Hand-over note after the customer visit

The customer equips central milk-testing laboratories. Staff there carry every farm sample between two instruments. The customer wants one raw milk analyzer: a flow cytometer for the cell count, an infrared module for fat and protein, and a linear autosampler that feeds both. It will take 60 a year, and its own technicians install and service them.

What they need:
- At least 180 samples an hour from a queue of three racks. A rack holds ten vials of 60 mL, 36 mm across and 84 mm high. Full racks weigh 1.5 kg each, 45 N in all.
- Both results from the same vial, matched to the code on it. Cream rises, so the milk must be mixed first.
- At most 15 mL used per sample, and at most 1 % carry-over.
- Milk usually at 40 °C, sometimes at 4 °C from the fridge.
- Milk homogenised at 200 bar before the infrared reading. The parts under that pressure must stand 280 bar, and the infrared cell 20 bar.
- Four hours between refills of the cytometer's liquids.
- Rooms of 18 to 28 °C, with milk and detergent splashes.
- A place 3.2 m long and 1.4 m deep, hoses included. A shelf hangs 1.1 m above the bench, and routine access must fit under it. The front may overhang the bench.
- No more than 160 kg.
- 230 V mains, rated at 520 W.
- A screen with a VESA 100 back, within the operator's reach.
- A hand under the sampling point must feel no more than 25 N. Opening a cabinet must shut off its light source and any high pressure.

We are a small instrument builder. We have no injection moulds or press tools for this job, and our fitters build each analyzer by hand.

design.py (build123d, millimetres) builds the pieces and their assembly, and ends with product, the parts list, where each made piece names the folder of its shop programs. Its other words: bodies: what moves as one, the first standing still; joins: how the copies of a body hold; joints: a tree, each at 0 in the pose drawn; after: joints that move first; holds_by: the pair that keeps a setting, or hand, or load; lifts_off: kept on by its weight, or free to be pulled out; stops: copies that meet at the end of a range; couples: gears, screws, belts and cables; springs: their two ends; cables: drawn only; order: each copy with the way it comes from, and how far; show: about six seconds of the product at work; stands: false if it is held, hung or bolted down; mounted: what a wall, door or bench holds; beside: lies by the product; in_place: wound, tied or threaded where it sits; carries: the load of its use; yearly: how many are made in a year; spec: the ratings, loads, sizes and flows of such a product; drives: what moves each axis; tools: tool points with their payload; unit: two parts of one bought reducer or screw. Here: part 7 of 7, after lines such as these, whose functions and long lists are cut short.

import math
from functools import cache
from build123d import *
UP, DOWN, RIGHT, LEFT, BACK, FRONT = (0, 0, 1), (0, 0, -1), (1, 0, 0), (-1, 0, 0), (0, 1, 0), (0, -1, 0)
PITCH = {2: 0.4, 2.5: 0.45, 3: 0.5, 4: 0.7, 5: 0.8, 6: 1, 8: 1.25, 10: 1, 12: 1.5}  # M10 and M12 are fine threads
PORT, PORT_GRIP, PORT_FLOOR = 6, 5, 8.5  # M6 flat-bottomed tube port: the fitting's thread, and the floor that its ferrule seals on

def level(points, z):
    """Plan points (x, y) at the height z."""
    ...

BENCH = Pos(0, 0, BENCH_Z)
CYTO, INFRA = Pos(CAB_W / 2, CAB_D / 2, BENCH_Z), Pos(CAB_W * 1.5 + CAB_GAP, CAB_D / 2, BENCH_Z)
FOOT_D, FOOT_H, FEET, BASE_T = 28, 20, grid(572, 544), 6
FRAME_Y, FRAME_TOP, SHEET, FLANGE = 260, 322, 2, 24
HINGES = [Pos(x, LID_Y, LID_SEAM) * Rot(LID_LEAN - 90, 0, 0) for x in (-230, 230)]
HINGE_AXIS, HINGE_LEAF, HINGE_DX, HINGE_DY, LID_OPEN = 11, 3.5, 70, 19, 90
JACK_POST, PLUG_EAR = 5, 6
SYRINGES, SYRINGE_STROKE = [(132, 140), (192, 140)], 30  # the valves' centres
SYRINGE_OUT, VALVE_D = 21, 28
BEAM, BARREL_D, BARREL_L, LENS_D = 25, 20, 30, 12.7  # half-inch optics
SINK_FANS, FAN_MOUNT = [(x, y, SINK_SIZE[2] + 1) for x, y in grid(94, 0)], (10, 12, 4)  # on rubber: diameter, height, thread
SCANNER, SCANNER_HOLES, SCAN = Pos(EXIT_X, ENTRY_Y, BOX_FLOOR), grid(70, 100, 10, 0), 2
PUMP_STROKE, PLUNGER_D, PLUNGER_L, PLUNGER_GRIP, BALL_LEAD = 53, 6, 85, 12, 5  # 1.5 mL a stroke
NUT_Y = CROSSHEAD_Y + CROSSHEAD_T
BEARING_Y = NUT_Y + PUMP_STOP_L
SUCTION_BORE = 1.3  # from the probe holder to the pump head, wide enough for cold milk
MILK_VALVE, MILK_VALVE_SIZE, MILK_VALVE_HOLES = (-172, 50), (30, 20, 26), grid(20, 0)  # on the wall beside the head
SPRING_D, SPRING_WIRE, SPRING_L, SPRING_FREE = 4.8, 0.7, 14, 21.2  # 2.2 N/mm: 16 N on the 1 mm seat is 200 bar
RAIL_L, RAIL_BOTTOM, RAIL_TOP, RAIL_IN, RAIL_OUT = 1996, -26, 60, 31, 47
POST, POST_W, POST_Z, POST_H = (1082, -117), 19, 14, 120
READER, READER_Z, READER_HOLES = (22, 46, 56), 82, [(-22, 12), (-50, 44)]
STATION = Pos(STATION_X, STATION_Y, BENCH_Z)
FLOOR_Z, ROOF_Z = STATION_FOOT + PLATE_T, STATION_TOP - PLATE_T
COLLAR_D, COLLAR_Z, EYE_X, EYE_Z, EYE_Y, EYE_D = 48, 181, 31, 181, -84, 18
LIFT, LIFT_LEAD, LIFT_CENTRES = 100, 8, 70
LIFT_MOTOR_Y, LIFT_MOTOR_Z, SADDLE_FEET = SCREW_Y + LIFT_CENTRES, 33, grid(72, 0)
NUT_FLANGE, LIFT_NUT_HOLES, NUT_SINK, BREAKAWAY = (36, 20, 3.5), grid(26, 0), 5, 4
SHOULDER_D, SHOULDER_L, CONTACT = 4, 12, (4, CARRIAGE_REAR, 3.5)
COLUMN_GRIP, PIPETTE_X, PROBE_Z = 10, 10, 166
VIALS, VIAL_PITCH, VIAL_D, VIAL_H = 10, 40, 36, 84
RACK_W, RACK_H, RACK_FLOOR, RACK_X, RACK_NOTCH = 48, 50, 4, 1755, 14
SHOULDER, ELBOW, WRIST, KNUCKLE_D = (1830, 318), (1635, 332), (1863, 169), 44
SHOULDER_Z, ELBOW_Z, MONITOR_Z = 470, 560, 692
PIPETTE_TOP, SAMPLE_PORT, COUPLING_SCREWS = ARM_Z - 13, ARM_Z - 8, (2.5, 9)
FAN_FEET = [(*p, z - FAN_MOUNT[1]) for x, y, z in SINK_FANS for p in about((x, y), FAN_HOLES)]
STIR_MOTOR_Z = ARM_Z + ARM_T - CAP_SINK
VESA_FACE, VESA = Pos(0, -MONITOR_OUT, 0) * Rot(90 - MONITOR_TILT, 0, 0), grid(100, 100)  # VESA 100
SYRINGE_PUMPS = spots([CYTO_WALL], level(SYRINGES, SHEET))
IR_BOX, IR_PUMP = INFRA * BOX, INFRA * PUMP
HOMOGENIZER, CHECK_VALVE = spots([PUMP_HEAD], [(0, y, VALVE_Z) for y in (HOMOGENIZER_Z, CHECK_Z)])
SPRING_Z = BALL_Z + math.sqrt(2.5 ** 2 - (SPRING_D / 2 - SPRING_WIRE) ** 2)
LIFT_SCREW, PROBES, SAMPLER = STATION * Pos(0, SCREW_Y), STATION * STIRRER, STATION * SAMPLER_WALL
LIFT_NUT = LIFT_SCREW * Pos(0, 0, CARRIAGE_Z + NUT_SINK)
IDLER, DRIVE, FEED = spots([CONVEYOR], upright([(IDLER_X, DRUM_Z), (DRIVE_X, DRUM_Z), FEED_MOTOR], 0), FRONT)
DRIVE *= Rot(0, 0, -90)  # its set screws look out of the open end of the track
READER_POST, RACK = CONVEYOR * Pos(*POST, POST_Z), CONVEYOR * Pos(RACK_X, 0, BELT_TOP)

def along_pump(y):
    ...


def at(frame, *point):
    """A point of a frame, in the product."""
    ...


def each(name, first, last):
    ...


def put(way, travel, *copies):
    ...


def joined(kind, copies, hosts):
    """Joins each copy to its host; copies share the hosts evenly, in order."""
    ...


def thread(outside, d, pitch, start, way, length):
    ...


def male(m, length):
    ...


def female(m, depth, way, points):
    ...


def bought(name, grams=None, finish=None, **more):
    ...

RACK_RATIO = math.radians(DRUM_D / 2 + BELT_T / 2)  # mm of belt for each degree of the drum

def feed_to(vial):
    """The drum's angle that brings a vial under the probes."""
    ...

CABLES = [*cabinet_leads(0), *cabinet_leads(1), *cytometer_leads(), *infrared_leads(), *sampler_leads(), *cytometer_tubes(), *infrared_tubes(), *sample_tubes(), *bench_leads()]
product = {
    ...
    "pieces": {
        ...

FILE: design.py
        "Cap screw M4x16": bought("ISO4762 M4x16", finish="stainless steel"),
        "Button screw M4x18": bought("ISO7380 M4x18", finish="stainless steel"),
        "Cable sleeve": bought("rubber cable sleeve 6 x 4 x 14", 0.3, "black rubber", material="rubber"),
        "Set screw M4x10": bought("ISO4026 M4x10", finish="stainless steel"),
        "Cable gland": bought("GLAND M12", finish="black plastic"),
        "Code reader": bought("fixed-mount code reader 24 V 3 W with D-sub plug", 130, "#1b1c1e paint", threads=female(3, 5, RIGHT, [(0, y + POST_W / 2 + 2, z) for y, z in READER_HOLES])),
        "Reader plug": bought("fixed-mount code reader 24 V 3 W with D-sub plug", 25, "grey plastic"),
        "Washer M5": bought("heavy stainless washer 5.3 x 15 x 2, DIN 7349", 2.4, "stainless steel"),
        "Shoulder screw": bought("stainless shoulder screw 4 x 12, M3", 2.2, "stainless steel", threads=male(3, 6)),
        "Stop tube": bought("stainless spacer tube 7 x 5.8 x 4.5", 0.4, "stainless steel"),
        "Contact sensor": bought("M3 x 15 reflective optical sensor 24 V", 1.2, "stainless steel", threads=male(3, 15)),
        "Dowel 3x8": bought("ISO2338 3x8"),
        "Dowel 3x12": bought("ISO2338 3x12"),
        "Sensor ring": bought("M18 laser distance sensor 24 V with right-angle hood and cordset", 4, "chrome"),
        "Mesh sleeve": bought("stainless 100 micron filter mesh sleeve 5 x 5.2", 0.05, "stainless steel", material="stainless steel 316"),
        "Pump stop": bought("rubber stop sleeve 16 x 10 x 20", 2.7, "black rubber", material="rubber"),

        "Outer ring 708": bought("angular contact ball bearing 708 A, 8 x 22 x 7, matched for back-to-back preload", 8, "steel"),
        "Inner ring 708": bought("angular contact ball bearing 708 A, 8 x 22 x 7, matched for back-to-back preload", 4, "steel"),
        "Cap screw M4x60": bought("ISO4762 M4x60", finish="stainless steel"),
        "Valve seat": bought("zirconia ball seat 4 x 4, bore 1", 0.3, "white plastic", material="ceramic"),
        "Steel fitting": bought("stainless adapter M6 to a coned ferrule fitting for 1/16 in tube, 400 bar", 6, "stainless steel", threads=male(PORT, PORT_GRIP)),
        "Priming valve": bought("stainless 2/2 solenoid valve 24 V 8 W, 350 bar, normally open, with tube fittings", 380, "stainless steel"),
        "Safety valve": bought("stainless flow-through safety valve 20 bar, with tube fittings", 300, "stainless steel"),
        "Heater mat": bought("self-adhesive silicone heater mat 130 x 200, 24 V 40 W, with 38 C thermostat and thermal fuse", 60, "#b5502a plastic"),
        "Cell heater": bought("clamp-on band heater 50 x 10, 24 V 15 W, with 40 C proportional thermostat and thermal fuse", 25, "stainless steel"),
        "Line filter": bought("stainless in-line filter M6 with a 20 micron frit that comes out", 20, "stainless steel", threads=male(PORT, PORT_GRIP)),
        "Drain collector": bought("polypropylene bulkhead collector M8, four tube fittings to a barb for 7 mm hose", 8, "light grey plastic", threads=[thread(True, 8, PITCH[8], (0, 0, SHEET), DOWN, 10)]),
        "Dowel 3x30": bought("ISO2338 3x30"),
        "Set screw M3x8": bought("ISO4026 M3x8", finish="stainless steel"),
        "Objective": bought("miniature finite-conjugate objective 4 x, NA 0.45, in a 12.7 mm mount", 8, "#1a1b1d anodised"),
        "Foam ring": bought("self-adhesive black foam ring 22 x 14 x 4.5", 0.1, "black rubber", material="foam"),  # drawn as fitted, squeezed by a third
        "Rubber collar": bought("self-adhesive black EPDM gasket 44 x 44 x 3", 4, "black rubber", material="rubber EPDM"),
        "Split bung": bought("split rubber cable bung for a 16 mm hole", 3, "black rubber", material="rubber"),
        "Jack post": bought("D-sub jack post M3, 5 high", 0.8, "stainless steel", threads=male(3, 6) + female(3, JACK_POST - 0.4, DOWN, [(0, 0, JACK_POST)])),
        "Data couplers": bought("panel plate with HDMI, USB and RJ45 feed-through couplers", 45, "black plastic"),
        "Blanking plate": bought("blanking plate 86 x 26", 5, "black plastic"),
        "Button screw M5x10": bought("ISO7380 M5x10", finish="stainless steel"),
        "Valve blank": bought("PEEK blanking plate for a valve station, with its FKM gasket", 3, "#d9cfb8 plastic"),
        "O-ring 7x1.5": bought("ORING 7x1.5", finish="black rubber"),
        "Key bung": bought("slit black rubber bung for a 6 mm hole", 0.2, "black rubber", material="rubber"),
        "Port washer": bought("PEEK sealing washer 4.8 x 1.2 x 1, 400 bar", 0.02, "#d9cfb8 plastic"),
        "Static mixer": bought("PEEK in-line static mixer M6, 12 helical elements, 0.1 mL, with tube fitting", 4, "#d9cfb8 plastic", threads=male(PORT, PORT_GRIP)),
        "Sheath valve": bought("2/2 isolation solenoid valve 24 V 3 W, PEEK and FKM, with tube fittings", 110, "black plastic"),
        "Sheath regulator": bought("polypropylene liquid pressure regulator, set to 0.5 bar, with tube fittings", 100, "light grey plastic"),
        "Pressure sensor": bought("flow-through pressure sensor 24 V, 0 to 2 bar, with window switch and tube fittings", 80, "dark grey plastic"),
        "Sheath relief": bought("polypropylene flow-through relief valve 1 bar, with tube fittings", 70, "light grey plastic"),
        "Mirror mount": bought("lockable kinematic mirror mount, 4 degrees of tip and tilt, with locating pin and dowel holes", 75, "#1a1b1d anodised"),
        "Heat sink": bought("extruded aluminium heat sink 220 x 116 x 40, 0.15 K/W under its fans, drilled and tapped, with thermal paste", 850, "#1a1b1d anodised", material="aluminium 6063-T6", threads=female(FAN_MOUNT[2], 8, DOWN, FAN_FEET)),
        "Fan mount": bought("rubber mount 10 x 12, M4 stud and socket", 3, "black rubber", threads=male(FAN_MOUNT[2], BASE_T) + female(FAN_MOUNT[2], FAN_MOUNT[1] / 2, DOWN, [(0, 0, FAN_MOUNT[1])])),
        "Sink fan": bought("fan 92 x 25, 24 V 2 W, speed set by its thermistor", 95, "black plastic"),
        "Milk valve": bought("2/2 isolation solenoid valve 24 V 3 W, PEEK and FKM, 30 microlitres, with a rinse port and tube fittings", 55, "black plastic", threads=female(3, 7, UP, level(MILK_VALVE_HOLES, 0))),
        "Cable clip": bought("nylon cable clip for a 9 mm loom, M3", 0.5, "black plastic"),
        "Vial": bought("60 mL milk sample vial 36 x 84", 10, "#f4f1e6 plastic", prop=True),
        "Jug": bought("square polyethylene jug 4 L with vented cap, dip tube and quick coupling", 230, "#e8e6d2 plastic", material="HDPE"),
        "Jug cap": bought("square polyethylene jug 4 L with vented cap, dip tube and quick coupling", 40, "white plastic"),
        "Jug coupling": bought("square polyethylene jug 4 L with vented cap, dip tube and quick coupling", 8, "light grey plastic"),
        "Arm pole": bought("desk-mount monitor and keyboard arm with friction joints", 2200, "aluminium"),
        "Lower arm": bought("desk-mount monitor and keyboard arm with friction joints", 600, "dark grey paint"),
        "Upper arm": bought("desk-mount monitor and keyboard arm with friction joints", 1100, "#1b1c1e paint"),
        "Arm head": bought("desk-mount monitor and keyboard arm with friction joints", 400, "#1b1c1e paint"),
        "Keyboard arm": bought("desk-mount monitor and keyboard arm with friction joints", 1700, "aluminium"),
        "Keyboard tray": bought("desk-mount monitor and keyboard arm with friction joints", 1300, "grey plastic"),
        "Monitor": bought("19 inch monitor 110/220 V 25 W, VESA 100", 2300, "black plastic", threads=female(4, 8, UP, level(VESA, 0))),
        "Screen": bought("19 inch monitor 110/220 V 25 W, VESA 100", 500, "white plastic"),
        "Keyboard": bought("USB keyboard", 700, "#33343c plastic"),
        "Trackball": bought("USB trackball", 300, "#26272b plastic"),
        "Stop box": bought("two-pole emergency stop switch 250 V 16 A with no-volt release, splash-proof, with cord and sockets", 450, "#e0b020 plastic"),
        "Stop button": bought("two-pole emergency stop switch 250 V 16 A with no-volt release, splash-proof, with cord and sockets", 30, "#b3231f plastic"),
    },
    "bodies": {
        "frame": [],
        "scan mirror": ["Scan mirror-1"],
        "crosshead": ["Crosshead-1", "Crosshead bush-1", "Crosshead bush-2", "Ball nut-1", "Ram-1", *each("Cap screw M4x45", 1, 4), "Plunger-1", "Cap screw M3x8-5"],
        "pump screw": ["Ball screw-1", "Inner ring 708-1", "Inner ring 708-2", "Locknut-1", "Shaft coupling-1", "Pump rotor-1"],
        "sample valve rotor": ["Sample valve rotor-1"],
        "sample plunger": ["Sample plunger-1"],
        "reagent valve rotor": ["Reagent valve rotor-1"],
        "reagent plunger": ["Reagent plunger-1"],
        "cytometer lid": ["Lid skin-1", *each("Clinch nut M4", 21, 24), "Lid former-1", "Lid former-2", "Grip end-1", "Lid end-1", "Lid magnet-1", "Hinge flap-1", "Hinge flap-2", *each("Button screw M4x10", 39, 42)],
        "infrared lid": ["Lid skin-2", *each("Clinch nut M4", 25, 28), "Lid former-3", "Lid former-4", "Grip end-2", "Lid end-2", "Lid magnet-2", "Hinge flap-3", "Hinge flap-4", *each("Button screw M4x10", 43, 46)],
        "lift screw": ["Inner ring 625-1", "Lead screw-1", "Pulley 20-2", "Set screw M3x5-5", "Inner ring 625-2"],
        "lift rotor": ["Lift rotor-1", "Pulley 20-1", "Set screw M3x5-4"],
        "head": ["Carriage-1", "Carriage bush-1", "Shoulder screw-1", "Shoulder screw-2", "Breakaway spring-1", "Breakaway spring-2", "Stop tube-1", "Stop tube-2", "Contact sensor-1", "Column-1", "Dowel 3x8-1", "Dowel 3x12-1", "Set screw M4x5-1", "Head arm-1", "Stirrer motor-1", "Cap screw M2x6-1", "Cap screw M2x6-2", "Motor cap-1", "Set screw M3x4-1", "Probe holder-1", "Cap screw M2.5x30-1", "Cap screw M2.5x30-2", "Pipette-1", "Filter tip-1", "Mesh sleeve-1", "Pipette nut-1", "Fitting-16", "Splitter tee-1", "Cap screw M2.5x14-1", "Set screw M4x4-2"],
        "lift nut": ["Lead nut-1"],
        "stirrer": ["Stirrer rotor-1", "Stirrer coupling-1", "Set screw M2.5x3-1", "Stirrer shaft-1", "Paddle-1", "Set screw M2.5x3-2"],
        "drive drum": ["Inner ring 608-1", "Drive shaft-1", "Drive drum-1", "Set screw M5x12-1", "Inner ring 608-4", "Pulley 60-1", "Set screw M3x5-7"],
        "idler": ["Idler drum-1", "Outer ring 608-2", "Outer ring 608-3"],
        "feed rotor": ["Feed rotor-1", "Pulley 20-3", "Set screw M3x5-6"],
        "rack": ["Rack-1", *each("Vial", 1, 10)],
        "lower arm": ["Lower arm-1"],
        "upper arm": ["Upper arm-1"],
        "monitor": ["Arm head-1", "Monitor-1", "Screen-1", *each("Button screw M4x10", 47, 50)],
    },
    "joins": [
        *joined("press", each("Clinch nut M4", 1, 12), [f"Side frame-{k}" for k in (2, 1, 4, 3)]),  # clinched: the sheet flows into its undercut
        *joined("press", each("Clinch nut M4", 13, 20), [f"Side frame-{k}" for k in (2, 1, 4, 3)]),  # clinched: the sheet flows into its undercut
        *joined("press", each("Clinch nut M3", 1, 4), ["Side frame-1", "Side frame-3"]),  # clinched: the sheet flows into its undercut
        *joined("glue", ["Heater coil-1", "Heater coil-2"], ["Heater spool-1", "Heater spool-2"]),  # the milk's tube, potted on the spool; it carries no current
        ["Lens-1", "Lens barrel-1", "glue"],
        ["Fibre collimator-1", "Lens barrel-1", "glue"],
        ["Objective-1", "Lens barrel-2", "glue"],
        ["Foam ring-1", "Lens barrel-3", "glue"],  # self-adhesive
        ["Rubber collar-1", "Optical bridge-1", "glue"],  # self-adhesive
        *joined("press", each("Key bung", 1, 4), ["Optical bridge-1", "Optical lid-1"]),  # rubber, squeezed into its hole
        *joined("press", each("Split bung", 1, 3), ["Optical housing-1"]),  # rubber, squeezed into its hole
        *joined("press", ["Dowel 3x30-1", "Dowel 3x30-2"], ["Cell carrier-1"]),  # m6 in H7, drawn size for size
        ["Slit stop-1", "Lens barrel-3", "glue"],
        ["Emission filter-1", "Lens barrel-3", "glue"],
        ["Sample needle-1", "Needle holder-1", "glue"],
        ["Flow straightener-1", "Sample needle-1", "glue"],
        *joined("press", each("Dowel 3x10", 1, 4), ["Infrared box-1"]),  # m6 in H7, drawn size for size
        *joined("press", ["Dowel 3x10-5", "Dowel 3x10-6"], ["Inner cell half-1"]),  # m6 in H7, drawn size for size
        ["Heater mat-1", "Infrared box-1", "glue"],  # self-adhesive
        ["Cell heater-1", "Inner cell half-1", "clamp"],
        *joined("press", ["Crosshead bush-1", "Crosshead bush-2"], ["Crosshead-1"]),
        *joined("press", ["Outer ring 708-1", "Outer ring 708-2"], ["Bearing block-1"]),
        *joined("press", ["Inner ring 708-1", "Inner ring 708-2"], ["Ball screw-1"]),  # a k5 seat, drawn size for size
        ["Valve seat-1", "Homogenizer-1", "press"],
        *joined("clamp", ["Ball screw-1", "Pump rotor-1"], ["Shaft coupling-1"]),
        *joined("press", each("Legend standoff", 1, 3), ["Cytometer wall-1"]),  # clinched
        *joined("press", each("Legend standoff", 4, 6), ["Infrared wall-1"]),  # clinched
        *joined("press", each("Board standoff", 1, 8), ["Rear panel-1", "Rear panel-2"]),  # clinched
        *joined("press", each("Board standoff", 9, 16), ["Rear panel-1", "Rear panel-2"]),  # clinched
        *joined("press", each("Clinch nut M3", 5, 8), ["Rear panel-1", "Rear panel-2"]),  # clinched: the sheet flows into its undercut
        *joined("press", each("Clinch nut M3", 9, 12), ["Rear panel-1", "Rear panel-2"]),  # clinched: the sheet flows into its undercut
        *joined("press", ["Mains connector-1", "Mains connector-2"], ["Mains inlet-1", "Mains inlet-2"]),  # plugged in, held by its contacts
        *joined("glue", each("Vent hood", 1, 4), ["Rear panel-1", "Rear panel-2"]),
        *joined("glue", ["Lower side-1", "Lower side-2"], ["Lower former-1", "Lower former-2"]),
        *joined("glue", ["Left post-1", "Left post-2"], ["Lower former-1", "Lower former-2"]),
        *joined("glue", ["Right post-1", "Right post-2"], ["Lower former-1", "Lower former-2"]),
        *joined("glue", ["Lower side-3", "Lower side-4"], ["Lower former-3", "Lower former-4"]),
        *joined("glue", ["Left post-3", "Left post-4"], ["Lower former-3", "Lower former-4"]),
        *joined("glue", ["Right post-3", "Right post-4"], ["Lower former-3", "Lower former-4"]),
        *joined("glue", each("Upper side", 1, 4), each("Upper former", 1, 4)),
        *joined("glue", each("Upper former", 1, 4), ["Brow-1", "Brow-2"]),
        *joined("glue", each("Upper former", 1, 4), ["Rear brow-1", "Rear brow-2"]),
        *joined("glue", ["Hinge beam-1", "Hinge beam-2"], ["Rear brow-1", "Rear brow-2"]),
        *joined("glue", ["Panel rib-1", "Panel rib-2"], ["Left panel-1"]),
        *joined("glue", ["Panel rib-3", "Panel rib-4"], ["Right panel-1"]),
        *joined("press", each("Clinch nut M4", 21, 24), ["Lid skin-1"]),  # clinched: the sheet flows into its undercut
        *joined("glue", ["Lid former-1", "Lid former-2"], ["Lid skin-1"]),
        ["Grip end-1", "Lid former-1", "glue"],
        ["Lid end-1", "Lid former-2", "glue"],
        ["Lid magnet-1", "Lid former-1", "glue"],
        *joined("press", each("Clinch nut M4", 25, 28), ["Lid skin-2"]),  # clinched: the sheet flows into its undercut
        *joined("glue", ["Lid former-3", "Lid former-4"], ["Lid skin-2"]),
        ["Grip end-2", "Lid former-3", "glue"],
        ["Lid end-2", "Lid former-4", "glue"],
        ["Lid magnet-2", "Lid former-3", "glue"],
        *joined("glue", each("Station foot", 1, 4), ["Station base-1"]),  # self-adhesive
        *joined("press", ["Dowel 4x14-1", "Dowel 4x14-2"], ["Station base-1"]),  # m6 in H7, drawn size for size
        ["Stop sleeve-1", "Lift rod-1", "press"],  # rubber, stretched over the rod
        ["Carriage bush-1", "Carriage-1", "press"],
        ["Dowel 3x8-1", "Carriage-1", "press"],  # m6 in H7, drawn size for size
        ["Dowel 3x12-1", "Head arm-1", "press"],  # m6 in H7, drawn size for size
        ["Stop ring-1", "Lift rod-1", "press"],  # rubber, stretched over the rod
        *joined("press", ["Inner ring 625-1", "Inner ring 625-2"], ["Lead screw-1"]),  # a k5 seat, drawn size for size
        ["Column bush-1", "Guide sleeve-1", "press"],
        ["Column bush-2", "Guide sleeve-1", "press"],
        ["Paddle-1", "Stirrer shaft-1", "weld"],  # laser welded
        ["Filter tip-1", "Pipette-1", "weld"],  # laser welded
        ["Mesh sleeve-1", "Filter tip-1", "weld"],  # laser welded
        ["Pipette nut-1", "Pipette-1", "crimp"],  # tightening swages its ferrule onto the tube, where it grips and seals
        ["Outer ring 608-1", "Rear rail-1", "press"],
        *joined("press", ["Outer ring 608-2", "Outer ring 608-3"], ["Idler drum-1"]),
        *joined("press", ["Inner ring 608-2", "Inner ring 608-3"], ["Idler shaft-1"]),  # a k5 seat, drawn size for size
        ["Outer ring 608-4", "Front rail-1", "press"],
        *joined("press", ["Inner ring 608-1", "Inner ring 608-4"], ["Drive shaft-1"]),  # a k5 seat, drawn size for size
        ["Slide tape-1", "Belt bed-1", "glue"],  # self-adhesive
        ["Lid guide-1", "Rear rail-1", "glue"],
        ["Cable sleeve-1", "Reader tube-1", "glue"],
        *joined("rests", each("Vial", 1, 10), ["Rack-1"]),
        ["Stop box-1", "Fascia-1", "glue"],
        ["Keyboard-1", "Keyboard tray-1", "rests"],
        ["Trackball-1", "Keyboard tray-1", "rests"],
    ],
    "joints": [
        {"name": "feed", "type": "hinge", "on": "frame", "moves": "drive drum", "at": at(DRIVE), "axis": BACK},
        {"name": "feed rotor", "type": "hinge", "on": "frame", "moves": "feed rotor", "at": at(FEED), "axis": BACK},
        {"name": "idler", "type": "hinge", "on": "frame", "moves": "idler", "at": at(IDLER), "axis": BACK},
        {"name": "rack", "type": "slide", "on": "frame", "moves": "rack", "at": at(RACK), "axis": RIGHT, "range": [RAIL_L - 2 * RACK_X, 0], "lifts_off": True},
        {"name": "lift", "type": "slide", "on": "frame", "moves": "head", "at": at(STATION, 0, 0, COLLAR_Z), "axis": UP, "range": [-LIFT, 0]},
        {"name": "breakaway", "type": "slide", "on": "head", "moves": "lift nut", "at": at(LIFT_NUT), "axis": DOWN, "range": [0, BREAKAWAY], "after": {"lift": -LIFT / 2}},
        {"name": "lift screw", "type": "hinge", "on": "frame", "moves": "lift screw", "at": at(LIFT_SCREW, 0, 0, FLOOR_Z), "axis": UP},
        {"name": "lift rotor", "type": "hinge", "on": "frame", "moves": "lift rotor", "at": at(STATION, 0, LIFT_MOTOR_Y, LIFT_MOTOR_Z), "axis": UP},
        {"name": "stirrer", "type": "hinge", "on": "head", "moves": "stirrer", "at": at(PROBES, 0, 0, STIR_MOTOR_Z), "axis": UP},
        *[{"name": f"{name} syringe", "type": "slide", "on": "frame", "moves": f"{name} plunger", "at": at(pump, 0, -68, 0), "axis": DOWN, "range": [0, SYRINGE_STROKE]} for name, pump in zip(("sample", "reagent"), SYRINGE_PUMPS)],
        *[{"name": f"{name} valve", "type": "hinge", "on": "frame", "moves": f"{name} valve rotor", "at": at(pump, 0, 0, SYRINGE_OUT), "axis": FRONT} for name, pump in zip(("sample", "reagent"), SYRINGE_PUMPS)],
        {"name": "pump", "type": "slide", "on": "frame", "moves": "crosshead", "at": at(along_pump(NUT_Y)), "axis": FRONT, "range": [0, PUMP_STROKE]},
        {"name": "pump screw", "type": "hinge", "on": "frame", "moves": "pump screw", "at": at(along_pump(BEARING_Y)), "axis": BACK},
        {"name": "scan", "type": "slide", "on": "frame", "moves": "scan mirror", "at": at(IR_BOX * SCANNER, 38, 0, BEAM), "axis": RIGHT, "range": [-SCAN / 2, SCAN / 2]},
        # A lid weighs 13.5 N m on its hinges; their springs take 11, and their friction holds 8. Open, it leans past centre on the stops.
        *[{"name": name, "type": "hinge", "on": "frame", "moves": name, "at": at(cabinet * HINGES[0], 0, 0, HINGE_AXIS), "axis": LEFT, "range": [0, LID_OPEN], "holds_by": [f"Hinge leaf-{k}", f"Hinge flap-{k}"]}
          for name, cabinet, k in (("cytometer lid", CYTO, 1), ("infrared lid", INFRA, 3))],
        # Each of the arm's swings ends just short of the pole or of the arm itself.
        {"name": "monitor shoulder", "type": "hinge", "on": "frame", "moves": "lower arm", "at": at(BENCH, *SHOULDER, SHOULDER_Z), "axis": UP, "range": [-45, 230], "holds_by": ["Arm pole-1", "Lower arm-1"]},
        {"name": "monitor elbow", "type": "hinge", "on": "lower arm", "moves": "upper arm", "at": at(BENCH, *ELBOW, ELBOW_Z), "axis": UP, "range": [-250, 65], "holds_by": ["Lower arm-1", "Upper arm-1"]},
        {"name": "monitor pan", "type": "hinge", "on": "upper arm", "moves": "monitor", "at": at(BENCH, *WRIST, MONITOR_Z), "axis": UP, "range": [-30, 120], "holds_by": ["Upper arm-1", "Arm head-1"]},
    ],
    "stops": [
        {"joint": "lift", "at": 0, "between": ["Carriage-1", "Stop ring-1"]},
        {"joint": "lift", "at": -LIFT, "between": ["Carriage-1", "Stop sleeve-1"]},
        {"joint": "breakaway", "at": 0, "between": ["Lead nut-1", "Carriage-1"]},
        {"joint": "breakaway", "at": BREAKAWAY, "between": ["Lead nut-1", "Stop tube-1"]},
        {"joint": "pump", "at": 0, "between": ["Crosshead-1", "Pump stop-1"]},
        {"joint": "pump", "at": PUMP_STROKE, "between": ["Ram-1", "Front block-1"]},
        *[{"joint": f"{name.lower()} syringe", "at": end, "between": [f"{name} plunger-1", f"{name} drive-1"]} for name in ("Sample", "Reagent") for end in (0, SYRINGE_STROKE)],
        *[{"joint": "scan", "at": end, "between": ["Scan mirror-1", "Interferometer-1"]} for end in (-SCAN / 2, SCAN / 2)],
        *[{"joint": name, "at": 0, "between": [f"Lid former-{k}", f"Upper former-{k}"]} for name, k in (("cytometer lid", 1), ("infrared lid", 3))],
        *[{"joint": name, "at": LID_OPEN, "between": [f"Lid skin-{k}", f"Hinge leaf-{2 * k - 1}"]} for name, k in (("cytometer lid", 1), ("infrared lid", 2))],
    ],
    "couples": [
        {"follows": "feed rotor", "drive": "feed", "between": ["Pulley 20-3", "Pulley 60-1"], "belt": "Feed belt-1"},
        {"follows": "idler", "drive": "feed", "between": ["Idler drum-1", "Drive drum-1"], "belt": "Conveyor belt-1"},
        {"follows": "rack", "drive": "feed", "ratio": RACK_RATIO, "between": ["Rack-1", "Drive drum-1"], "belt": "Conveyor belt-1"},  # it rides loose on the belt's upper run
        {"follows": "lift screw", "drive": "lift", "ratio": -360 / LIFT_LEAD, "between": ["Lead screw-1", "Lead nut-1"], "unit": True},
        {"follows": "lift rotor", "drive": "lift screw", "between": ["Pulley 20-1", "Pulley 20-2"], "belt": "Lift belt-1"},
        {"follows": "pump screw", "drive": "pump", "ratio": 360 / BALL_LEAD, "between": ["Ball screw-1", "Ball nut-1"], "unit": True},
    ],
    "drives": [
        {"joint": "feed", "by": ["Feed motor-1", "Feed rotor-1"], "rated": 0.9, "peak": 1.2, "speed": 155},
        {"joint": "lift", "by": ["Lift motor-1", "Lift rotor-1"], "rated": 40, "peak": 100, "speed": 120},
        {"joint": "stirrer", "by": ["Stirrer motor-1", "Stirrer rotor-1"], "rated": 0.005, "peak": 0.012, "speed": 7200},
        *[{"joint": f"{name.lower()} syringe", "by": [f"{name} drive-1", f"{name} plunger-1"], "rated": 80, "peak": 100, "speed": 30} for name in ("Sample", "Reagent")],
        *[{"joint": f"{name.lower()} valve", "by": [f"{name} valve-1", f"{name} valve rotor-1"], "rated": 0.3, "peak": 0.4, "speed": 200} for name in ("Sample", "Reagent")],
        {"joint": "pump", "by": ["Pump motor-1", "Pump rotor-1"], "rated": 800, "peak": 1300, "speed": 45},
        {"joint": "scan", "by": ["Interferometer-1", "Scan mirror-1"], "rated": 1, "peak": 2, "speed": 5},
    ],
    "tools": [{"on": "Filter tip-1", "at": at(PROBES, PIPETTE_X, 0, PROBE_Z), "payload_kg": 0.05}],
    "springs": [
        {"copy": "Valve spring-1", "from": ["frame", at(HOMOGENIZER, 0, 0, SPRING_Z)], "to": ["frame", at(HOMOGENIZER, 0, 0, SPRING_Z + SPRING_L)]},
        *[{"copy": copy, "from": ["head", at(LIFT_NUT, x, y, -SHOULDER_L)], "to": ["lift nut", at(LIFT_NUT, x, y, -NUT_FLANGE[2])]} for copy, (x, y) in zip(["Breakaway spring-1", "Breakaway spring-2"], LIFT_NUT_HOLES)],
    ],
    "stands": False,  # the monitor arm is bolted to the bench, and the conveyor overhangs its edge
    "mounted": ["Arm pole-1", *each("Foot", 1, 8)],  # the cabinets' feet only stand on the bench
    "beside": [f"{name}-{k}" for name in ("Jug", "Jug cap", "Jug coupling") for k in (1, 2)],
    "carries": [{"on": ["Rack-1"], "newtons": 45}],  # three full racks
    "spec": {
        "grams": 141000,
        "volts": 230,
        "watts": 520,
        "loads": [{"in": "Pump head-1", "bar": 280}, {"in": "Outer cell half-1", "bar": 20}],
        "mates": [["Arm head-1", "VESA 100"]],
        "flows": [{"of": "milk", "bar": 0.5, "in": at(PROBES, PIPETTE_X, 0, PROBE_Z + 5), "out": at(PROBES, PIPETTE_X, 5, SAMPLE_PORT), "bore": SUCTION_BORE}],  # up the pipette
        "hot": {"Cartridge heater-1": 45, "Cartridge heater-2": 45, "Heater coil-1": 42, "Heater coil-2": 42, "Head heater-1": 45, "Cell heater-1": 40, "Heater mat-1": 38},
    },
    "show": [
        {"move": feed_to(VIALS - 1), "seconds": 1},
        {"light": True, "move": {"lift": -LIFT}, "seconds": 0.6},
        {"move": {"stirrer": 1440}, "seconds": 0.5, "steady": True},
        {"move": {"sample syringe": SYRINGE_STROKE, "pump": PUMP_STROKE}, "seconds": 0.5},  # the purge
        {"move": {"sample valve": -140, "pump": 0}, "seconds": 0.4},
        {"move": {"sample syringe": 0}, "seconds": 0.4},
        {"move": {"sample valve": 0}, "seconds": 0.3},
        {"move": {"sample syringe": SYRINGE_STROKE, "reagent syringe": SYRINGE_STROKE, "pump": PUMP_STROKE}, "seconds": 0.5},
        {"move": {"lift": 0, "sample valve": 140, "reagent valve": 60, "scan": -SCAN / 2}, "seconds": 0.6},
        {"move": {**feed_to(VIALS - 2), "sample syringe": 0, "reagent syringe": 0, "scan": SCAN / 2}, "seconds": 0.7},
        {"move": {"lift": -LIFT, "stirrer": 2880, "sample valve": 0, "reagent valve": 0, "pump": 0, "scan": 0}, "seconds": 0.6},
        {"move": {"lift": 0}, "seconds": 0.5},
    ],
    "cables": CABLES,
    "order": [  # set screws, and the screws and pins of all that moves, go in with thread locker
        # Bases and frames
        {"put": ["Cytometer base-1"]},
        put(UP, 80, "Infrared base-1"),
        {"group": "feet", "steps": [
            {"put": each("Foot", 1, 8)},
            put(UP, 20, *each("Thin nut M8", 1, 8)),
        ]},
        put(DOWN, 20, "@feet"),
        put(UP, 14, "Button screw M4x6-1", "Button screw M4x6-2"),
        {"group": "side frames", "steps": [
            {"put": each("Side frame", 1, 4)},
            put(BACK, 10, *each("Clinch nut M4", 1, 12)),
            put(FRONT, 10, *each("Clinch nut M4", 13, 20)),
            put(DOWN, 10, *each("Clinch nut M3", 1, 4)),
        ]},
        put(UP, 60, "@side frames"),
        put(UP, 320, *each("Button screw M5x8", 1, 12)),
        put(UP, 20, "Lid switch-1", "Lid switch-2"),
        put(UP, 16, *each("Button screw M3x8", 1, 4)),
        # Wet parts of both modules
        put(UP, 80, "Drip tray-1", "Drip tray-2"),
        put(UP, 80, "Heater spool-1", "Heater spool-2"),
        put(UP, 28, *each("Cap screw M4x20", 1, 4)),
        put(UP, 80, "Heater coil-1", "Heater coil-2"),
        put(UP, 70, "Cartridge heater-1", "Cartridge heater-2"),
        put(FRONT, 20, "Set screw M4x12-1", "Set screw M4x12-2"),
        put(UP, 80, "Manifold-1", "Manifold-2"),
        put(UP, 48, *each("Cap screw M4x40", 1, 4)),
        put(UP, 50, *each("Solenoid valve", 1, 5), "Valve blank-1"),
        put(UP, 18, *each("Cap screw M2.5x10", 1, 12)),
        put(RIGHT, 18, *each("Fitting", 1, 5)),
        put(FRONT, 18, "Fitting-6", "Fitting-7"),
        # Cytometer optics
        put(UP, 30, *each("Rubber mount", 1, 4)),
        put(UP, 100, "Optical housing-1"),
        put(UP, 24, *each("Cap screw M5x16", 1, 4)),
        {"group": "cell carrier", "steps": [
            {"put": ["Cell carrier-1"]},
            put(UP, 60, "O-ring 5x1.5-1"),
            put(RIGHT, 40, "Dowel 3x30-1", "Dowel 3x30-2"),
        ]},
        put(UP, 80, "@cell carrier"),
        put(UP, 20, "Cap screw M3x12-1", "Cap screw M3x12-2"),
        put(RIGHT, 18, "Fitting-8"),
        put(UP, 60, "Cuvette-1"),
        {"group": "focusing lens", "steps": [
            {"put": ["Lens mount-1"]},
            put(BACK, 35, "Lens barrel-1"),
            put(UP, 16, "Set screw M3x8-1", "Set screw M3x8-2"),
            put(FRONT, 12, "Lens-1"),
            put(BACK, 12, "Fibre collimator-1"),
        ]},
        put(UP, 70, "@focusing lens"),
        {"group": "power detector", "steps": [
            {"put": ["Optic holder-1"]},
            put(FRONT, 30, "Power detector-1"),
            put(UP, 13, "Set screw M3x5-1"),
        ]},
        put(UP, 70, "@power detector"),
        {"group": "collecting lens", "steps": [
            {"put": ["Optic holder-2"]},
            put(LEFT, 35, "Lens barrel-2"),
            put(UP, 13, "Set screw M3x5-2"),
            put(RIGHT, 12, "Objective-1"),
        ]},
        {"put": ["@collecting lens"], "path": [(-9, 0, 0), (0, 0, 70)]},
        {"group": "filter", "steps": [
            {"put": ["Lens mount-2"]},
            put(LEFT, 35, "Lens barrel-3"),
            put(UP, 16, "Set screw M3x8-3", "Set screw M3x8-4"),
            put(RIGHT, 12, "Slit stop-1"),
            put(LEFT, 12, "Emission filter-1"),
            put(LEFT, 12, "Foam ring-1"),
        ]},
        put(UP, 70, "@filter"),
        put(UP, 20, *each("Cap screw M3x12", 3, 10)),
        put(UP, 70, "Laser-1"),
        put(UP, 18, *each("Cap screw M3x10", 1, 4)),
        put(UP, 70, "Photomultiplier-1"),
        put(UP, 18, "Cap screw M3x10-5", "Cap screw M3x10-6"),
        put(UP, 20, *each("Pillar", 1, 4)),
        put(UP, 60, "Preamplifier board-1"),
        put(UP, 14, *each("Button screw M3x6", 1, 4)),
        put(BACK, 20, "Split bung-1", "Split bung-2"),
        put(RIGHT, 20, "Split bung-3"),
        put(UP, 30, "Optical bridge-1"),
        put(UP, 18, "Button screw M4x10-1", "Button screw M4x10-2"),
        put(UP, 15, "Rubber collar-1"),
        {"group": "nozzle", "steps": [
            {"put": ["Sheath nozzle-1"]},
            put(DOWN, 10, "O-ring 7x1.5-1"),
        ]},
        put(UP, 40, "@nozzle"),
        put(UP, 38, "Cap screw M3x30-1", "Cap screw M3x30-2"),
        put(RIGHT, 18, "Fitting-9"),
        put(LEFT, 18, "Fitting-10"),
        {"group": "needle", "steps": [
            {"put": ["Needle holder-1"]},
            put(DOWN, 20, "Sample needle-1"),
            put(DOWN, 50, "O-ring 8x1-1"),
            put(DOWN, 20, "Flow straightener-1"),
        ]},
        put(UP, 60, "@needle"),
        put(UP, 18, "Fitting-11"),
        put(RIGHT, 18, "Fitting-12"),
        {"put": ["Optical lid-1"], "path": [(-15, 0, 0), (0, 0, 240)]},
        {"put": ["Laser lid-1"], "path": [(15, 0, 0), (0, 0, 240)]},
        put(UP, 18, *each("Button screw M4x10", 3, 10)),
        put(UP, 12, *each("Key bung", 1, 4)),
        # Cytometer fluidics
        put(UP, 80, "Mixing chamber-1"),
        put(UP, 20, "Cap screw M4x12-1", "Cap screw M4x12-2"),
        put(UP, 15, "Port washer-1"),
        put(UP, 18, "Static mixer-1"),
        put(RIGHT, 18, "Fitting-13"),
        put(LEFT, 18, "Fitting-14"),
        put(UP, 70, "Sheath pump-1"),
        put(UP, 16, "Button screw M4x8-1", "Button screw M4x8-2"),
        put(UP, 60, "Sheath filter-1"),
        put(UP, 60, "Pulse damper-1"),
        put(UP, 60, "Sheath valve-1", "Sheath regulator-1", "Pressure sensor-1", "Sheath relief-1"),
        put(UP, 16, *each("Button screw M4x8", 3, 14)),
        # Infrared box
        put(UP, 30, *each("Rubber mount", 5, 8)),
        {"group": "infrared box", "steps": [
            {"put": ["Infrared box-1"]},
            put(DOWN, 15, "Heater mat-1"),
        ]},
        put(UP, 100, "@infrared box"),
        put(UP, 20, *each("Sealing washer", 1, 4)),
        put(UP, 28, *each("Cap screw M5x20", 1, 4)),
        put(UP, 90, "Interferometer-1", "Scan mirror-1"),
        put(UP, 22, *each("Cap screw M4x14", 1, 4)),
        {"group": "source", "steps": [
            {"put": ["Optic holder-3"]},
            put(BACK, 35, "Infrared source-1"),
            put(UP, 13, "Set screw M3x5-3"),
        ]},
        put(UP, 90, "@source"),
        put(UP, 20, *each("Dowel 3x10", 1, 4)),
        {"group": "collimating mirror", "steps": [
            {"put": ["Mirror mount-1"]},
            put(RIGHT, 25, "Parabolic mirror-1"),
            put(LEFT, 25, "Button screw M4x10-11"),
        ]},
        put(UP, 90, "@collimating mirror"),
        {"group": "focusing mirror", "steps": [
            {"put": ["Mirror mount-2"]},
            put(BACK, 25, "Focusing mirror-1"),
            put(FRONT, 25, "Button screw M4x10-12"),
        ]},
        put(UP, 90, "@focusing mirror"),
        put(UP, 20, *each("Cap screw M3x12", 11, 16)),
        put(UP, 90, "Desiccant-1"),
        put(UP, 16, "Button screw M4x8-15", "Button screw M4x8-16"),
        put(BACK, 25, "Feedthrough-1"),
        put(BACK, 16, "Cap screw M3x8-1", "Cap screw M3x8-2"),
        put(UP, 15, "Lid seal-1"),
        put(UP, 20, "Infrared lid-1"),
        put(UP, 22, *each("Cap screw M4x14", 5, 10)),
        put(UP, 20, "Heat sink-1"),
        put(UP, 45, *each("Cap screw M4x20", 5, 8)),
        put(UP, 20, *each("Fan mount", 1, 8)),
        put(UP, 20, "Sink fan-1", "Sink fan-2"),
        put(UP, 38, *each("Cap screw M4x30", 1, 8)),
        {"group": "cell", "steps": [
            {"put": ["Inner cell half-1"]},
            put(RIGHT, 15, "O-ring 19x1.5-1"),
            put(LEFT, 15, "Dowel 3x10-5", "Dowel 3x10-6"),
            put(LEFT, 15, "Plain gasket-1"),
            put(LEFT, 15, "Cell window-1", "Cell spacer-1", "Drilled window-1"),
            put(LEFT, 15, "Drilled gasket-1"),
            put(LEFT, 15, "Cell shim-1"),
            put(LEFT, 20, "Outer cell half-1"),
            put(LEFT, 24, "Cap screw M3x16-1", "Cap screw M3x16-2"),
            put(RIGHT, 20, "Cell heater-1"),
        ]},
        put(LEFT, 30, "@cell"),
        put(LEFT, 38, *each("Cap screw M4x30", 9, 12)),
        put(LEFT, 20, "Infrared detector-1"),
        put(LEFT, 16, "Cap screw M3x8-3", "Cap screw M3x8-4"),
        put(FRONT, 15, "Port washer-2"),
        put(FRONT, 15, "Line filter-1"),
        put(BACK, 15, "Port washer-3"),
        put(BACK, 15, "Back-pressure valve-1"),
        # Pressure pump
        put(UP, 30, "Limit sensor-1", "Limit sensor-2"),
        put(UP, 16, *each("Button screw M3x8", 5, 8)),
        {"group": "pressure pump", "steps": [
            {"put": ["Crosshead-1"]},
            put(BACK, 40, "Crosshead bush-1", "Crosshead bush-2"),
            put(BACK, 100, "Ball nut-1", "Ball screw-1"),
            put(FRONT, 70, "Ram-1"),
            put(BACK, 53, *each("Cap screw M4x45", 1, 4)),
            put(FRONT, 20, "Plunger-1"),
            put(UP, 16, "Cap screw M3x8-5"),
            put(BACK, 200, "Pump rod-1", "Pump rod-2"),
            put(BACK, 50, "Pump stop-1", "Pump stop-2"),
            {"group": "bearing block", "steps": [
                {"put": ["Bearing block-1"]},
                put(FRONT, 20, "Outer ring 708-1", "Inner ring 708-1"),
                put(FRONT, 20, "Outer ring 708-2", "Inner ring 708-2"),
                put(FRONT, 15, "Bearing cap-1"),
                put(FRONT, 16, *each("Button screw M3x8", 9, 12)),
            ]},
            put(BACK, 70, "@bearing block"),
            put(BACK, 24, "Cap screw M5x16-5", "Cap screw M5x16-6"),
            put(BACK, 35, "Locknut-1"),
            put(FRONT, 40, "Front block-1"),
            put(FRONT, 24, "Cap screw M5x16-7", "Cap screw M5x16-8"),
            {"group": "pump head", "steps": [
                {"put": ["Pump head-1"]},
                put(BACK, 20, "Plunger seal-1"),
                put(BACK, 15, "Plunger guide-1"),
                put(BACK, 65, "Head heater-1"),
            ]},
            put(FRONT, 20, "@pump head"),
            put(FRONT, 90, *each("Cap screw M5x60", 1, 4)),
            put(BACK, 20, "Shaft coupling-1"),
            put(BACK, 45, "Motor plate-1"),
            put(BACK, 35, "Pump motor-1", "Pump rotor-1"),
            put(BACK, 160, *each("Cap screw M4x60", 1, 4)),
        ]},
        put(UP, 120, "@pressure pump"),
        put(DOWN, 24, *each("Button screw M5x16", 1, 4)),
        put(UP, 70, "Priming valve-1"),
        put(UP, 70, "Safety valve-1"),
        put(UP, 16, *each("Button screw M4x8", 17, 20)),
        put(UP, 60, "Reservoir-1"),
        put(UP, 16, "Button screw M4x8-21", "Button screw M4x8-22"),
        put(UP, 70, "Rinse pump-1"),
        put(UP, 16, "Button screw M4x8-23", "Button screw M4x8-24"),
        put(UP, 70, "Computer-1"),
        put(UP, 16, *each("Button screw M4x8", 25, 28)),
        # Pump walls
        {"group": "cytometer wall", "steps": [
            {"put": ["Cytometer wall-1"]},
            put(BACK, 30, *each("Legend standoff", 1, 3)),
            put(FRONT, 15, "Legend board-1"),
            put(FRONT, 14, *each("Button screw M3x6", 5, 7)),
            put(FRONT, 10, *each("Grommet", 1, 7)),
            put(FRONT, 20, "Mullion-1"),
            put(BACK, 20, "Button screw M4x12-1", "Button screw M4x12-2"),
            put(FRONT, 20, "Ledge-1", "Ledge-2"),
            put(BACK, 16, *each("Button screw M3x8", 13, 16)),
            {"group": "left panel", "steps": [
                {"put": ["Left panel-1"]},
                put(BACK, 20, "Panel rib-1", "Panel rib-2"),
            ]},
            put(FRONT, 50, "@left panel"),
            put(BACK, 20, *each("Button screw M4x12", 5, 8)),
        ]},
        put(FRONT, 30, "@cytometer wall"),
        put(FRONT, 14, *each("Button screw M4x6", 3, 8)),
        {"group": "infrared wall", "steps": [
            {"put": ["Infrared wall-1"]},
            put(BACK, 30, *each("Legend standoff", 4, 6)),
            put(FRONT, 15, "Legend board-2"),
            put(FRONT, 14, *each("Button screw M3x6", 8, 10)),
            put(FRONT, 10, *each("Grommet", 8, 13)),
            put(FRONT, 20, "Milk valve-1"),
            put(BACK, 16, "Button screw M3x8-17", "Button screw M3x8-18"),
            put(FRONT, 20, "Mullion-2"),
            put(BACK, 20, "Button screw M4x12-3", "Button screw M4x12-4"),
            {"group": "right panel", "steps": [
                {"put": ["Right panel-1"]},
                put(BACK, 20, "Panel rib-3", "Panel rib-4"),
            ]},
            put(FRONT, 50, "@right panel"),
            put(BACK, 20, *each("Button screw M4x12", 9, 12)),
        ]},
        put(FRONT, 100, "@infrared wall"),
        put(FRONT, 14, *each("Button screw M4x6", 9, 14)),
        put(DOWN, 24, "Cap screw M5x16-9", "Cap screw M5x16-10"),
        # Syringe pumps
        put(FRONT, 130, "Sample drive-1", "Sample valve-1", "Sample valve rotor-1", "Sample barrel-1", "Sample plunger-1"),
        put(FRONT, 130, "Reagent drive-1", "Reagent valve-1", "Reagent valve rotor-1", "Reagent barrel-1", "Reagent plunger-1"),
        put(FRONT, 16, *each("Button screw M3x8", 19, 26)),
        put(BACK, 15, *each("Nut M3", 1, 8)),
        put((0.5, 0.0, 0.866), 18, "Red fitting-1", "Red fitting-3"),
        put((-0.5, 0.0, 0.866), 18, "Red fitting-2", "Red fitting-4"),
        put((-0.9397, 0.0, 0.342), 18, "Blue fitting-1"),
        put((0.9397, 0.0, 0.342), 18, "Valve fitting-1"),
        put((-0.9397, 0.0, -0.342), 18, "Valve fitting-2"),
        put((0.9397, 0.0, -0.342), 18, "Valve fitting-3"),
        # Pump head's jacket and valves
        put(FRONT, 85, "Pump jacket-1"),
        put(FRONT, 18, "Button screw M3x10-1", "Button screw M3x10-2"),
        put(FRONT, 20, "O-ring 3x1.5-1", "O-ring 3x1.5-2"),
        {"group": "homogenizer", "steps": [
            {"put": ["Homogenizer-1"]},
            put(FRONT, 45, "Valve seat-1"),
        ]},
        put(FRONT, 20, "@homogenizer"),
        put(FRONT, 45, "Valve ball-1"),
        put(FRONT, 45, "Valve spring-1"),
        {"group": "spring plug", "steps": [
            {"put": ["Spring plug-1"]},
            put(BACK, 8, "O-ring 3.5x1-1"),
        ]},
        put(FRONT, 25, "@spring plug"),
        put(FRONT, 16, "Set screw M8x8-1"),
        put(LEFT, 18, "Fitting-15"),
        put(FRONT, 20, "Check valve-1"),
        put(RIGHT, 20, "Port washer-4"),
        put(RIGHT, 20, "Relief valve-1"),
        put(UP, 20, "Port washer-5"),
        put(UP, 20, "Steel fitting-1"),

        # Rear panels
        {"group": "rear panels", "steps": [
            {"put": ["Rear panel-1", "Rear panel-2"]},
            put(BACK, 20, *each("Board standoff", 1, 8), *each("Board standoff", 9, 16)),
            put(FRONT, 10, *each("Clinch nut M3", 5, 8)),
            put(FRONT, 20, "Controller board-1", "Controller board-2", "Digitizer board-1", "Digitizer board-2"),
            put(FRONT, 14, *each("Button screw M3x6", 11, 18), *each("Button screw M3x6", 19, 26)),
            put(BACK, 40, "Blanking plate-1", "Data couplers-1"),
            put(BACK, 14, *each("Button screw M3x6", 27, 30)),
            put(FRONT, 40, "Power supply-1", "Power supply-2"),
            put(BACK, 14, *each("Button screw M4x6", 15, 22)),
            put(FRONT, 40, "Analogue supply-1", "Analogue supply-2"),
            put(BACK, 14, *each("Button screw M3x6", 31, 34)),
            put(FRONT, 35, "Fan-1", "Fan-2"),
            put(BACK, 43, *each("Button screw M4x35", 1, 8)),
            put(FRONT, 15, *each("Lock nut M4", 1, 8)),
            put(FRONT, 10, *each("Clinch nut M3", 9, 12)),
            put(BACK, 50, "Mains inlet-1", "Mains inlet-2"),
            put(BACK, 16, *each("Button screw M3x8", 27, 30)),
            put(BACK, 25, "Mains connector-1", "Mains connector-2"),
            put(BACK, 20, *each("Socket", 1, 4)),
            put(BACK, 14, *each("Jack post", 1, 8)),
            put(FRONT, 15, *each("Nut M3", 9, 16)),
            put(BACK, 15, *each("Link plug", 1, 3)),
            put(BACK, 45, *each("Button screw M3x10", 3, 8)),
            put(BACK, 18, "Button screw M4x10-13", "Button screw M4x10-14"),
            put(FRONT, 15, "Lock nut M4-9", "Lock nut M4-10"),
            put(BACK, 20, *each("Bulkhead union", 1, 4)),
            put(FRONT, 15, *each("Thin nut M8", 11, 14)),
            put(FRONT, 30, "Drain collector-1", "Drain collector-2"),
            put(BACK, 30, "Thin nut M8-9", "Thin nut M8-10"),
            put(BACK, 30, *each("Vent hood", 1, 4)),
        ]},
        put(BACK, 60, "@rear panels"),
        put(BACK, 14, *each("Button screw M4x6", 23, 30)),
        # Covers
        {"group": "right lower covers", "steps": [
            {"put": ["Lower former-1", "Lower former-2"]},
            put(RIGHT, 20, "Lower side-1", "Lower side-2"),
            put(BACK, 20, "Left post-1", "Left post-2"),
            put(FRONT, 20, "Right post-1", "Right post-2"),
        ]},
        put(RIGHT, 70, "@right lower covers"),
        {"group": "left lower covers", "steps": [
            {"put": ["Lower former-3", "Lower former-4"]},
            put(LEFT, 20, "Lower side-3", "Lower side-4"),
            put(FRONT, 20, "Left post-3", "Left post-4"),
            put(BACK, 20, "Right post-3", "Right post-4"),
        ]},
        put(LEFT, 70, "@left lower covers"),
        put(LEFT, 40, *each("Button screw M4x10", 15, 17), "Button screw M4x10-21", "Button screw M4x10-23"),
        {"put": ["Button screw M4x10-22"], "path": [(-15, 0, 0), (0, 80, 0), (-25, 0, 0)]},
        put(RIGHT, 40, *each("Button screw M4x10", 18, 20), *each("Button screw M4x10", 24, 26)),
        {"group": "upper covers", "steps": [
            {"put": each("Upper former", 1, 4)},
            put(RIGHT, 20, "Upper side-1", "Upper side-3"),
            put(LEFT, 20, "Upper side-2", "Upper side-4"),
            put(FRONT, 20, "Brow-1", "Brow-2"),
            put(BACK, 20, "Rear brow-1", "Rear brow-2"),
            put((0.0, -0.995, -0.1003), 20, "Hinge beam-1", "Hinge beam-2"),
        ]},
        put(UP, 170, "@upper covers"),
        {"put": ["Button screw M5x10-1", "Button screw M5x10-2", "Button screw M5x10-5", "Button screw M5x10-6"], "path": [[0, -40, 0], [40, 0, 0], [0, 0, 130]]},
        {"put": ["Button screw M5x10-3", "Button screw M5x10-4", "Button screw M5x10-7", "Button screw M5x10-8"], "path": [[0, -40, 0], [-40, 0, 0], [0, 0, 130]]},
        put(LEFT, 40, *each("Button screw M4x10", 27, 29), *each("Button screw M4x10", 33, 35)),
        put(RIGHT, 40, *each("Button screw M4x10", 30, 32), *each("Button screw M4x10", 36, 38)),
        {"group": "cytometer lid", "steps": [
            {"put": ["Lid skin-1"]},
            put((0.0, -0.995, -0.1003), 10, *each("Clinch nut M4", 21, 24)),
            put(RIGHT, 20, "Lid former-1"),
            put(LEFT, 20, "Lid former-2"),
            put(RIGHT, 20, "Grip end-1"),
            put(LEFT, 20, "Lid end-1"),
            put(LEFT, 10, "Lid magnet-1"),
        ]},
        put(UP, 30, "@cytometer lid"),
        put((0.0, 0.995, 0.1003), 20, "Hinge leaf-1", "Hinge flap-1"),
        put((0.0, 0.995, 0.1003), 20, "Hinge leaf-2", "Hinge flap-2"),
        put((0.0, 0.995, 0.1003), 20, *each("Button screw M4x12", 13, 16)),
        put((0.0, 0.995, 0.1003), 18, *each("Button screw M4x10", 39, 42)),
        {"group": "infrared lid", "steps": [
            {"put": ["Lid skin-2"]},
            put((0.0, -0.995, -0.1003), 10, *each("Clinch nut M4", 25, 28)),
            put(RIGHT, 20, "Lid former-3"),
            put(LEFT, 20, "Lid former-4"),
            put(RIGHT, 20, "Grip end-2"),
            put(LEFT, 20, "Lid end-2"),
            put(LEFT, 10, "Lid magnet-2"),
        ]},
        put(UP, 30, "@infrared lid"),
        put((0.0, 0.995, 0.1003), 20, "Hinge leaf-3", "Hinge flap-3"),
        put((0.0, 0.995, 0.1003), 20, "Hinge leaf-4", "Hinge flap-4"),
        put((0.0, 0.995, 0.1003), 20, *each("Button screw M4x12", 17, 20)),
        put((0.0, 0.995, 0.1003), 18, *each("Button screw M4x10", 43, 46)),
        # Sampling station
        {"group": "station", "steps": [
            {"put": ["Station base-1"]},
            put(DOWN, 10, *each("Station foot", 1, 4)),
            put(FRONT, 15, "Dowel 4x14-1", "Dowel 4x14-2"),
            put(UP, 20, "Lift rod-1"),
            put(UP, 145, "Stop sleeve-1"),
            put(UP, 20, "Cable clip-1", "Cable clip-2"),
            put(UP, 14, "Button screw M3x6-39", "Button screw M3x6-40"),
            {"group": "lift drive", "steps": [
                {"put": ["Carriage-1"]},
                put(UP, 20, "Carriage bush-1"),
                put(DOWN, 40, "Lead nut-1", "Lead screw-1"),
                put(UP, 20, "Outer ring 625-2", "Inner ring 625-2"),  # both bearings are pressed on by their inner rings
                put(DOWN, 20, "Breakaway spring-1", "Breakaway spring-2"),
                put(DOWN, 20, "Stop tube-1", "Stop tube-2"),
                put(DOWN, 25, "Shoulder screw-1", "Shoulder screw-2"),
                put(BACK, 25, "Contact sensor-1"),
                put(DOWN, 25, "Pulley 20-2"),
                put(BACK, 13, "Set screw M3x5-5"),
                put(DOWN, 20, "Outer ring 625-1", "Inner ring 625-1"),
                put(UP, 20, "Column-1"),
                put(FRONT, 15, "Dowel 3x8-1"),
                put(RIGHT, 13, "Set screw M4x5-1"),
                {"group": "lift motor", "steps": [
                    {"put": ["Motor saddle-1"]},
                    put(UP, 30, "Lift motor-1", "Lift rotor-1"),
                    put(DOWN, 14, *each("Button screw M3x6", 35, 38)),
                    put(DOWN, 20, "Pulley 20-1"),
                    put(BACK, 13, "Set screw M3x5-4"),
                ]},
                put(BACK, 30, "@lift motor"),
                {"put": ["Lift belt-1"], "in_place": "wound"},  # an endless belt, looped over both pulleys from below while their ends are free
            ]},
            put(UP, 150, "@lift drive"),
            put(UP, 16, "Button screw M4x8-29", "Button screw M4x8-30"),
            put(UP, 20, "Stop ring-1"),
            put(UP, 20, "Station post-1", "Station post-2"),
            {"group": "station back", "steps": [
                {"put": ["Station back-1"]},
                put(FRONT, 20, *each("Pillar", 5, 8)),
                put(FRONT, 20, "Sampler board-1"),
                put(FRONT, 14, *each("Button screw M3x6", 41, 44)),
                put(BACK, 20, "Socket-5"),
                put(BACK, 14, "Jack post-9", "Jack post-10"),
                put(BACK, 15, "Link plug-4"),
                put(BACK, 45, "Button screw M3x10-9", "Button screw M3x10-10"),
            ]},
            put(BACK, 30, "@station back"),
            put(DOWN, 24, "Countersunk screw M4x16-1", "Countersunk screw M4x16-2"),
            put(DOWN, 24, "Countersunk screw M4x16-3", "Countersunk screw M4x16-4"),
            {"group": "station top", "steps": [
                {"put": ["Station top-1"]},
                put(DOWN, 20, "Home sensor-1"),
                put(DOWN, 14, "Button screw M3x6-45", "Button screw M3x6-46"),
                put(UP, 15, "Sleeve washer-1"),
                put(UP, 20, "Guide sleeve-1"),
                put(DOWN, 24, *each("Cap screw M3x16", 3, 6)),
                put(DOWN, 25, "Column bush-1"),
                put(UP, 25, "Column bush-2"),
            ]},
            put(UP, 205, "@station top"),
            put(UP, 24, "Countersunk screw M4x16-5", "Countersunk screw M4x16-6"),
            put(UP, 24, "Countersunk screw M4x16-7", "Countersunk screw M4x16-8"),
            {"group": "station cover", "steps": [
                {"put": ["Station cover-1"]},
                put(FRONT, 10, "Station grommet-1"),
            ]},
            put(FRONT, 230, "@station cover"),
            put(LEFT, 14, "Button screw M3x6-47", "Button screw M3x6-48"),
            put(RIGHT, 14, "Button screw M3x6-49", "Button screw M3x6-50"),
            put(RIGHT, 20, "Service panel-1"),
            put(RIGHT, 14, *each("Button screw M3x6", 51, 54)),
            put(UP, 175, "Sensor arm-1"),
            put(BACK, 12, "Set screw M4x4-1"),
            put(FRONT, 80, "Vial sensor-1", "Sensor hood-1", "Sensor plug-1", "Sensor ring-1"),
            put(UP, 20, "Set screw M4x12-3"),
            # Head
            {"group": "head", "steps": [
                {"put": ["Head arm-1"]},
                put(UP, 35, "Stirrer motor-1", "Stirrer rotor-1"),
                put(DOWN, 14, "Cap screw M2x6-1", "Cap screw M2x6-2"),
                put(UP, 45, "Motor cap-1"),
                put(RIGHT, 12, "Set screw M3x4-1"),
                put(DOWN, 15, "Stirrer coupling-1"),
                put(BACK, 11, "Set screw M2.5x3-1"),
                put(DOWN, 30, "Probe holder-1"),
                put(DOWN, 38, "Cap screw M2.5x30-1", "Cap screw M2.5x30-2"),
                {"group": "stirrer", "steps": [
                    {"put": ["Stirrer shaft-1"]},
                    put(DOWN, 15, "Paddle-1"),
                ]},
                put(DOWN, 25, "@stirrer"),
                put(BACK, 15, "Set screw M2.5x3-2"),
                {"group": "pipette", "steps": [
                    {"put": ["Pipette-1"]},
                    put(DOWN, 15, "Filter tip-1"),
                    put(DOWN, 12, "Mesh sleeve-1"),
                    put(UP, 25, "Pipette nut-1"),
                ]},
                put(DOWN, 20, "@pipette"),
                put(BACK, 18, "Fitting-16"),
                put(DOWN, 15, "Splitter tee-1"),
                put(DOWN, 22, "Cap screw M2.5x14-1"),
            ]},
            put(UP, 200, "@head"),
            put(BACK, 20, "Dowel 3x12-1"),
            put(LEFT, 12, "Set screw M4x4-2"),
        ]},
        put(UP, 420, "@station"),
        # Conveyor
        {"group": "conveyor", "steps": [
            {"put": ["Rear rail-1"]},
            put(FRONT, 20, "Belt bed-1"),
            put(UP, 15, "Slide tape-1"),
            put(FRONT, 20, *each("Tie rod", 1, 4)),
            put(BACK, 22, *each("Button screw M4x14", 1, 5)),
            put(BACK, 24, *each("Cap screw M5x16", 11, 14)),
            put(FRONT, 20, "Outer ring 608-1", "Inner ring 608-1"),
            {"group": "drive drum", "steps": [
                {"put": ["Drive shaft-1"]},
                put(FRONT, 100, "Drive drum-1"),
                put(RIGHT, 20, "Set screw M5x12-1"),
            ]},
            put(FRONT, 25, "@drive drum"),
            {"group": "idler", "steps": [
                {"put": ["Idler drum-1"]},
                put(BACK, 20, "Outer ring 608-2", "Inner ring 608-2"),
                put(FRONT, 20, "Outer ring 608-3", "Inner ring 608-3"),
                put(FRONT, 100, "Idler shaft-1"),
                put(FRONT, 25, "Idler spacer-1"),
                put(BACK, 25, "Idler spacer-2"),
            ]},
            put(FRONT, 25, "@idler"),
            put(FRONT, 95, "Conveyor belt-1"),
            {"group": "front rail", "steps": [
                {"put": ["Front rail-1"]},
                put(BACK, 20, "Outer ring 608-4", "Inner ring 608-4"),
                {"group": "feed motor", "steps": [
                    {"put": ["Feed motor-1", "Feed rotor-1"]},
                    put(FRONT, 25, "Pulley 20-3"),
                    put(UP, 13, "Set screw M3x5-6"),
                ]},
                put(BACK, 35, "@feed motor"),
                put(FRONT, 10, *each("Washer M3", 1, 4)),
                put(FRONT, 20, *each("Button screw M3x12", 1, 4)),
            ]},
            put(FRONT, 70, "@front rail"),
            put(FRONT, 22, *each("Button screw M4x14", 6, 10)),
            put(FRONT, 24, *each("Cap screw M5x16", 15, 18)),
            put(FRONT, 25, "Pulley 60-1"),
            put(RIGHT, 13, "Set screw M3x5-7"),
            {"put": ["Feed belt-1"], "in_place": "wound"},  # an endless belt, looped over its pulleys
            {"group": "rear jack", "steps": [
                {"put": ["Jack block-1"]},
                put(RIGHT, 15, "Nut M4-1"),
                put(RIGHT, 43, "Jack bolt-1"),
            ]},
            put(BACK, 25, "@rear jack"),
            {"group": "front jack", "steps": [
                {"put": ["Jack block-2"]},
                put(RIGHT, 15, "Nut M4-2"),
                put(RIGHT, 43, "Jack bolt-2"),
            ]},
            put(FRONT, 25, "@front jack"),
            put(BACK, 24, "Button screw M3x16-1", "Button screw M3x16-2"),
            put(FRONT, 24, "Button screw M3x16-3", "Button screw M3x16-4"),
            put(LEFT, 25, "Rear cap-1"),
            put(RIGHT, 25, "Rear cap-2"),
            put(LEFT, 25, "Front cap-1"),
            put(RIGHT, 25, "Front cap-2"),
            put(BACK, 20, *each("Button screw M3x12", 5, 8)),
            put(FRONT, 20, *each("Button screw M3x12", 9, 12)),
            put(UP, 15, "Guide pin-1", "Guide pin-2"),
            put(UP, 15, "Index bar-1"),
            put(UP, 20, "Index pin-1"),
            put(UP, 20, "Button screw M3x12-13"),
            put(BACK, 15, "Index sensor-1"),
            put(UP, 15, "End sensor-1"),
            put(UP, 16, "Button screw M3x8-31", "Button screw M3x8-32"),
            put(UP, 25, "Lid guide-1"),
            put(BACK, 20, *each("Conveyor bracket", 1, 4)),
            put(BACK, 10, *each("Washer M5", 1, 8)),
            put(BACK, 22, *each("Cap screw M5x14", 1, 8)),
        ]},
        put(FRONT, 120, "@conveyor"),
        put(DOWN, 20, *each("Button screw M5x12", 1, 8)),
        put(FRONT, 100, "Cap screw M4x16-1", "Cap screw M4x16-2"),
        put(FRONT, 40, "Fascia-1"),
        put(DOWN, 16, *each("Button screw M4x8", 31, 35)),
        # Code reader
        put(DOWN, 20, "Reader foot-1"),
        put(DOWN, 26, "Button screw M4x18-1", "Button screw M4x18-2"),
        {"group": "reader tube", "steps": [
            {"put": ["Reader tube-1"]},
            put(UP, 15, "Cable sleeve-1"),
        ]},
        put(DOWN, 25, "@reader tube"),
        put(BACK, 18, "Set screw M4x10-1"),
        put(UP, 40, "Reader post-1"),
        put(LEFT, 13, "Set screw M4x5-2"),
        put(UP, 20, "Cable gland-1"),
        put(RIGHT, 15, "Reader plate-1"),
        put(RIGHT, 14, "Button screw M3x6-55", "Button screw M3x6-56"),
        put(RIGHT, 30, "Code reader-1", "Reader plug-1"),
        put(LEFT, 14, "Button screw M3x6-57", "Button screw M3x6-58"),
        # A rack of samples
        put(UP, 20, "Rack-1"),
        put(UP, 60, *each("Vial", 1, 10)),
        # Jugs, monitor and keyboard
        put(UP, 50, "Jug-1", "Jug cap-1", "Jug coupling-1"),
        put(UP, 50, "Jug-2", "Jug cap-2", "Jug coupling-2"),
        put(UP, 50, "Arm pole-1", "Lower arm-1", "Upper arm-1", "Arm head-1", "Keyboard arm-1", "Keyboard tray-1"),
        put((-0.2582, -0.9636, 0.0698), 30, "Monitor-1", "Screen-1"),
        put((0.2582, 0.9636, -0.0698), 18, *each("Button screw M4x10", 47, 50)),
        put((0.0, -0.342, 0.9397), 40, "Keyboard-1"),
        put((0.0, -0.342, 0.9397), 40, "Trackball-1"),
        # Emergency stop
        put(FRONT, 40, "Stop box-1", "Stop button-1"),
    ],
}
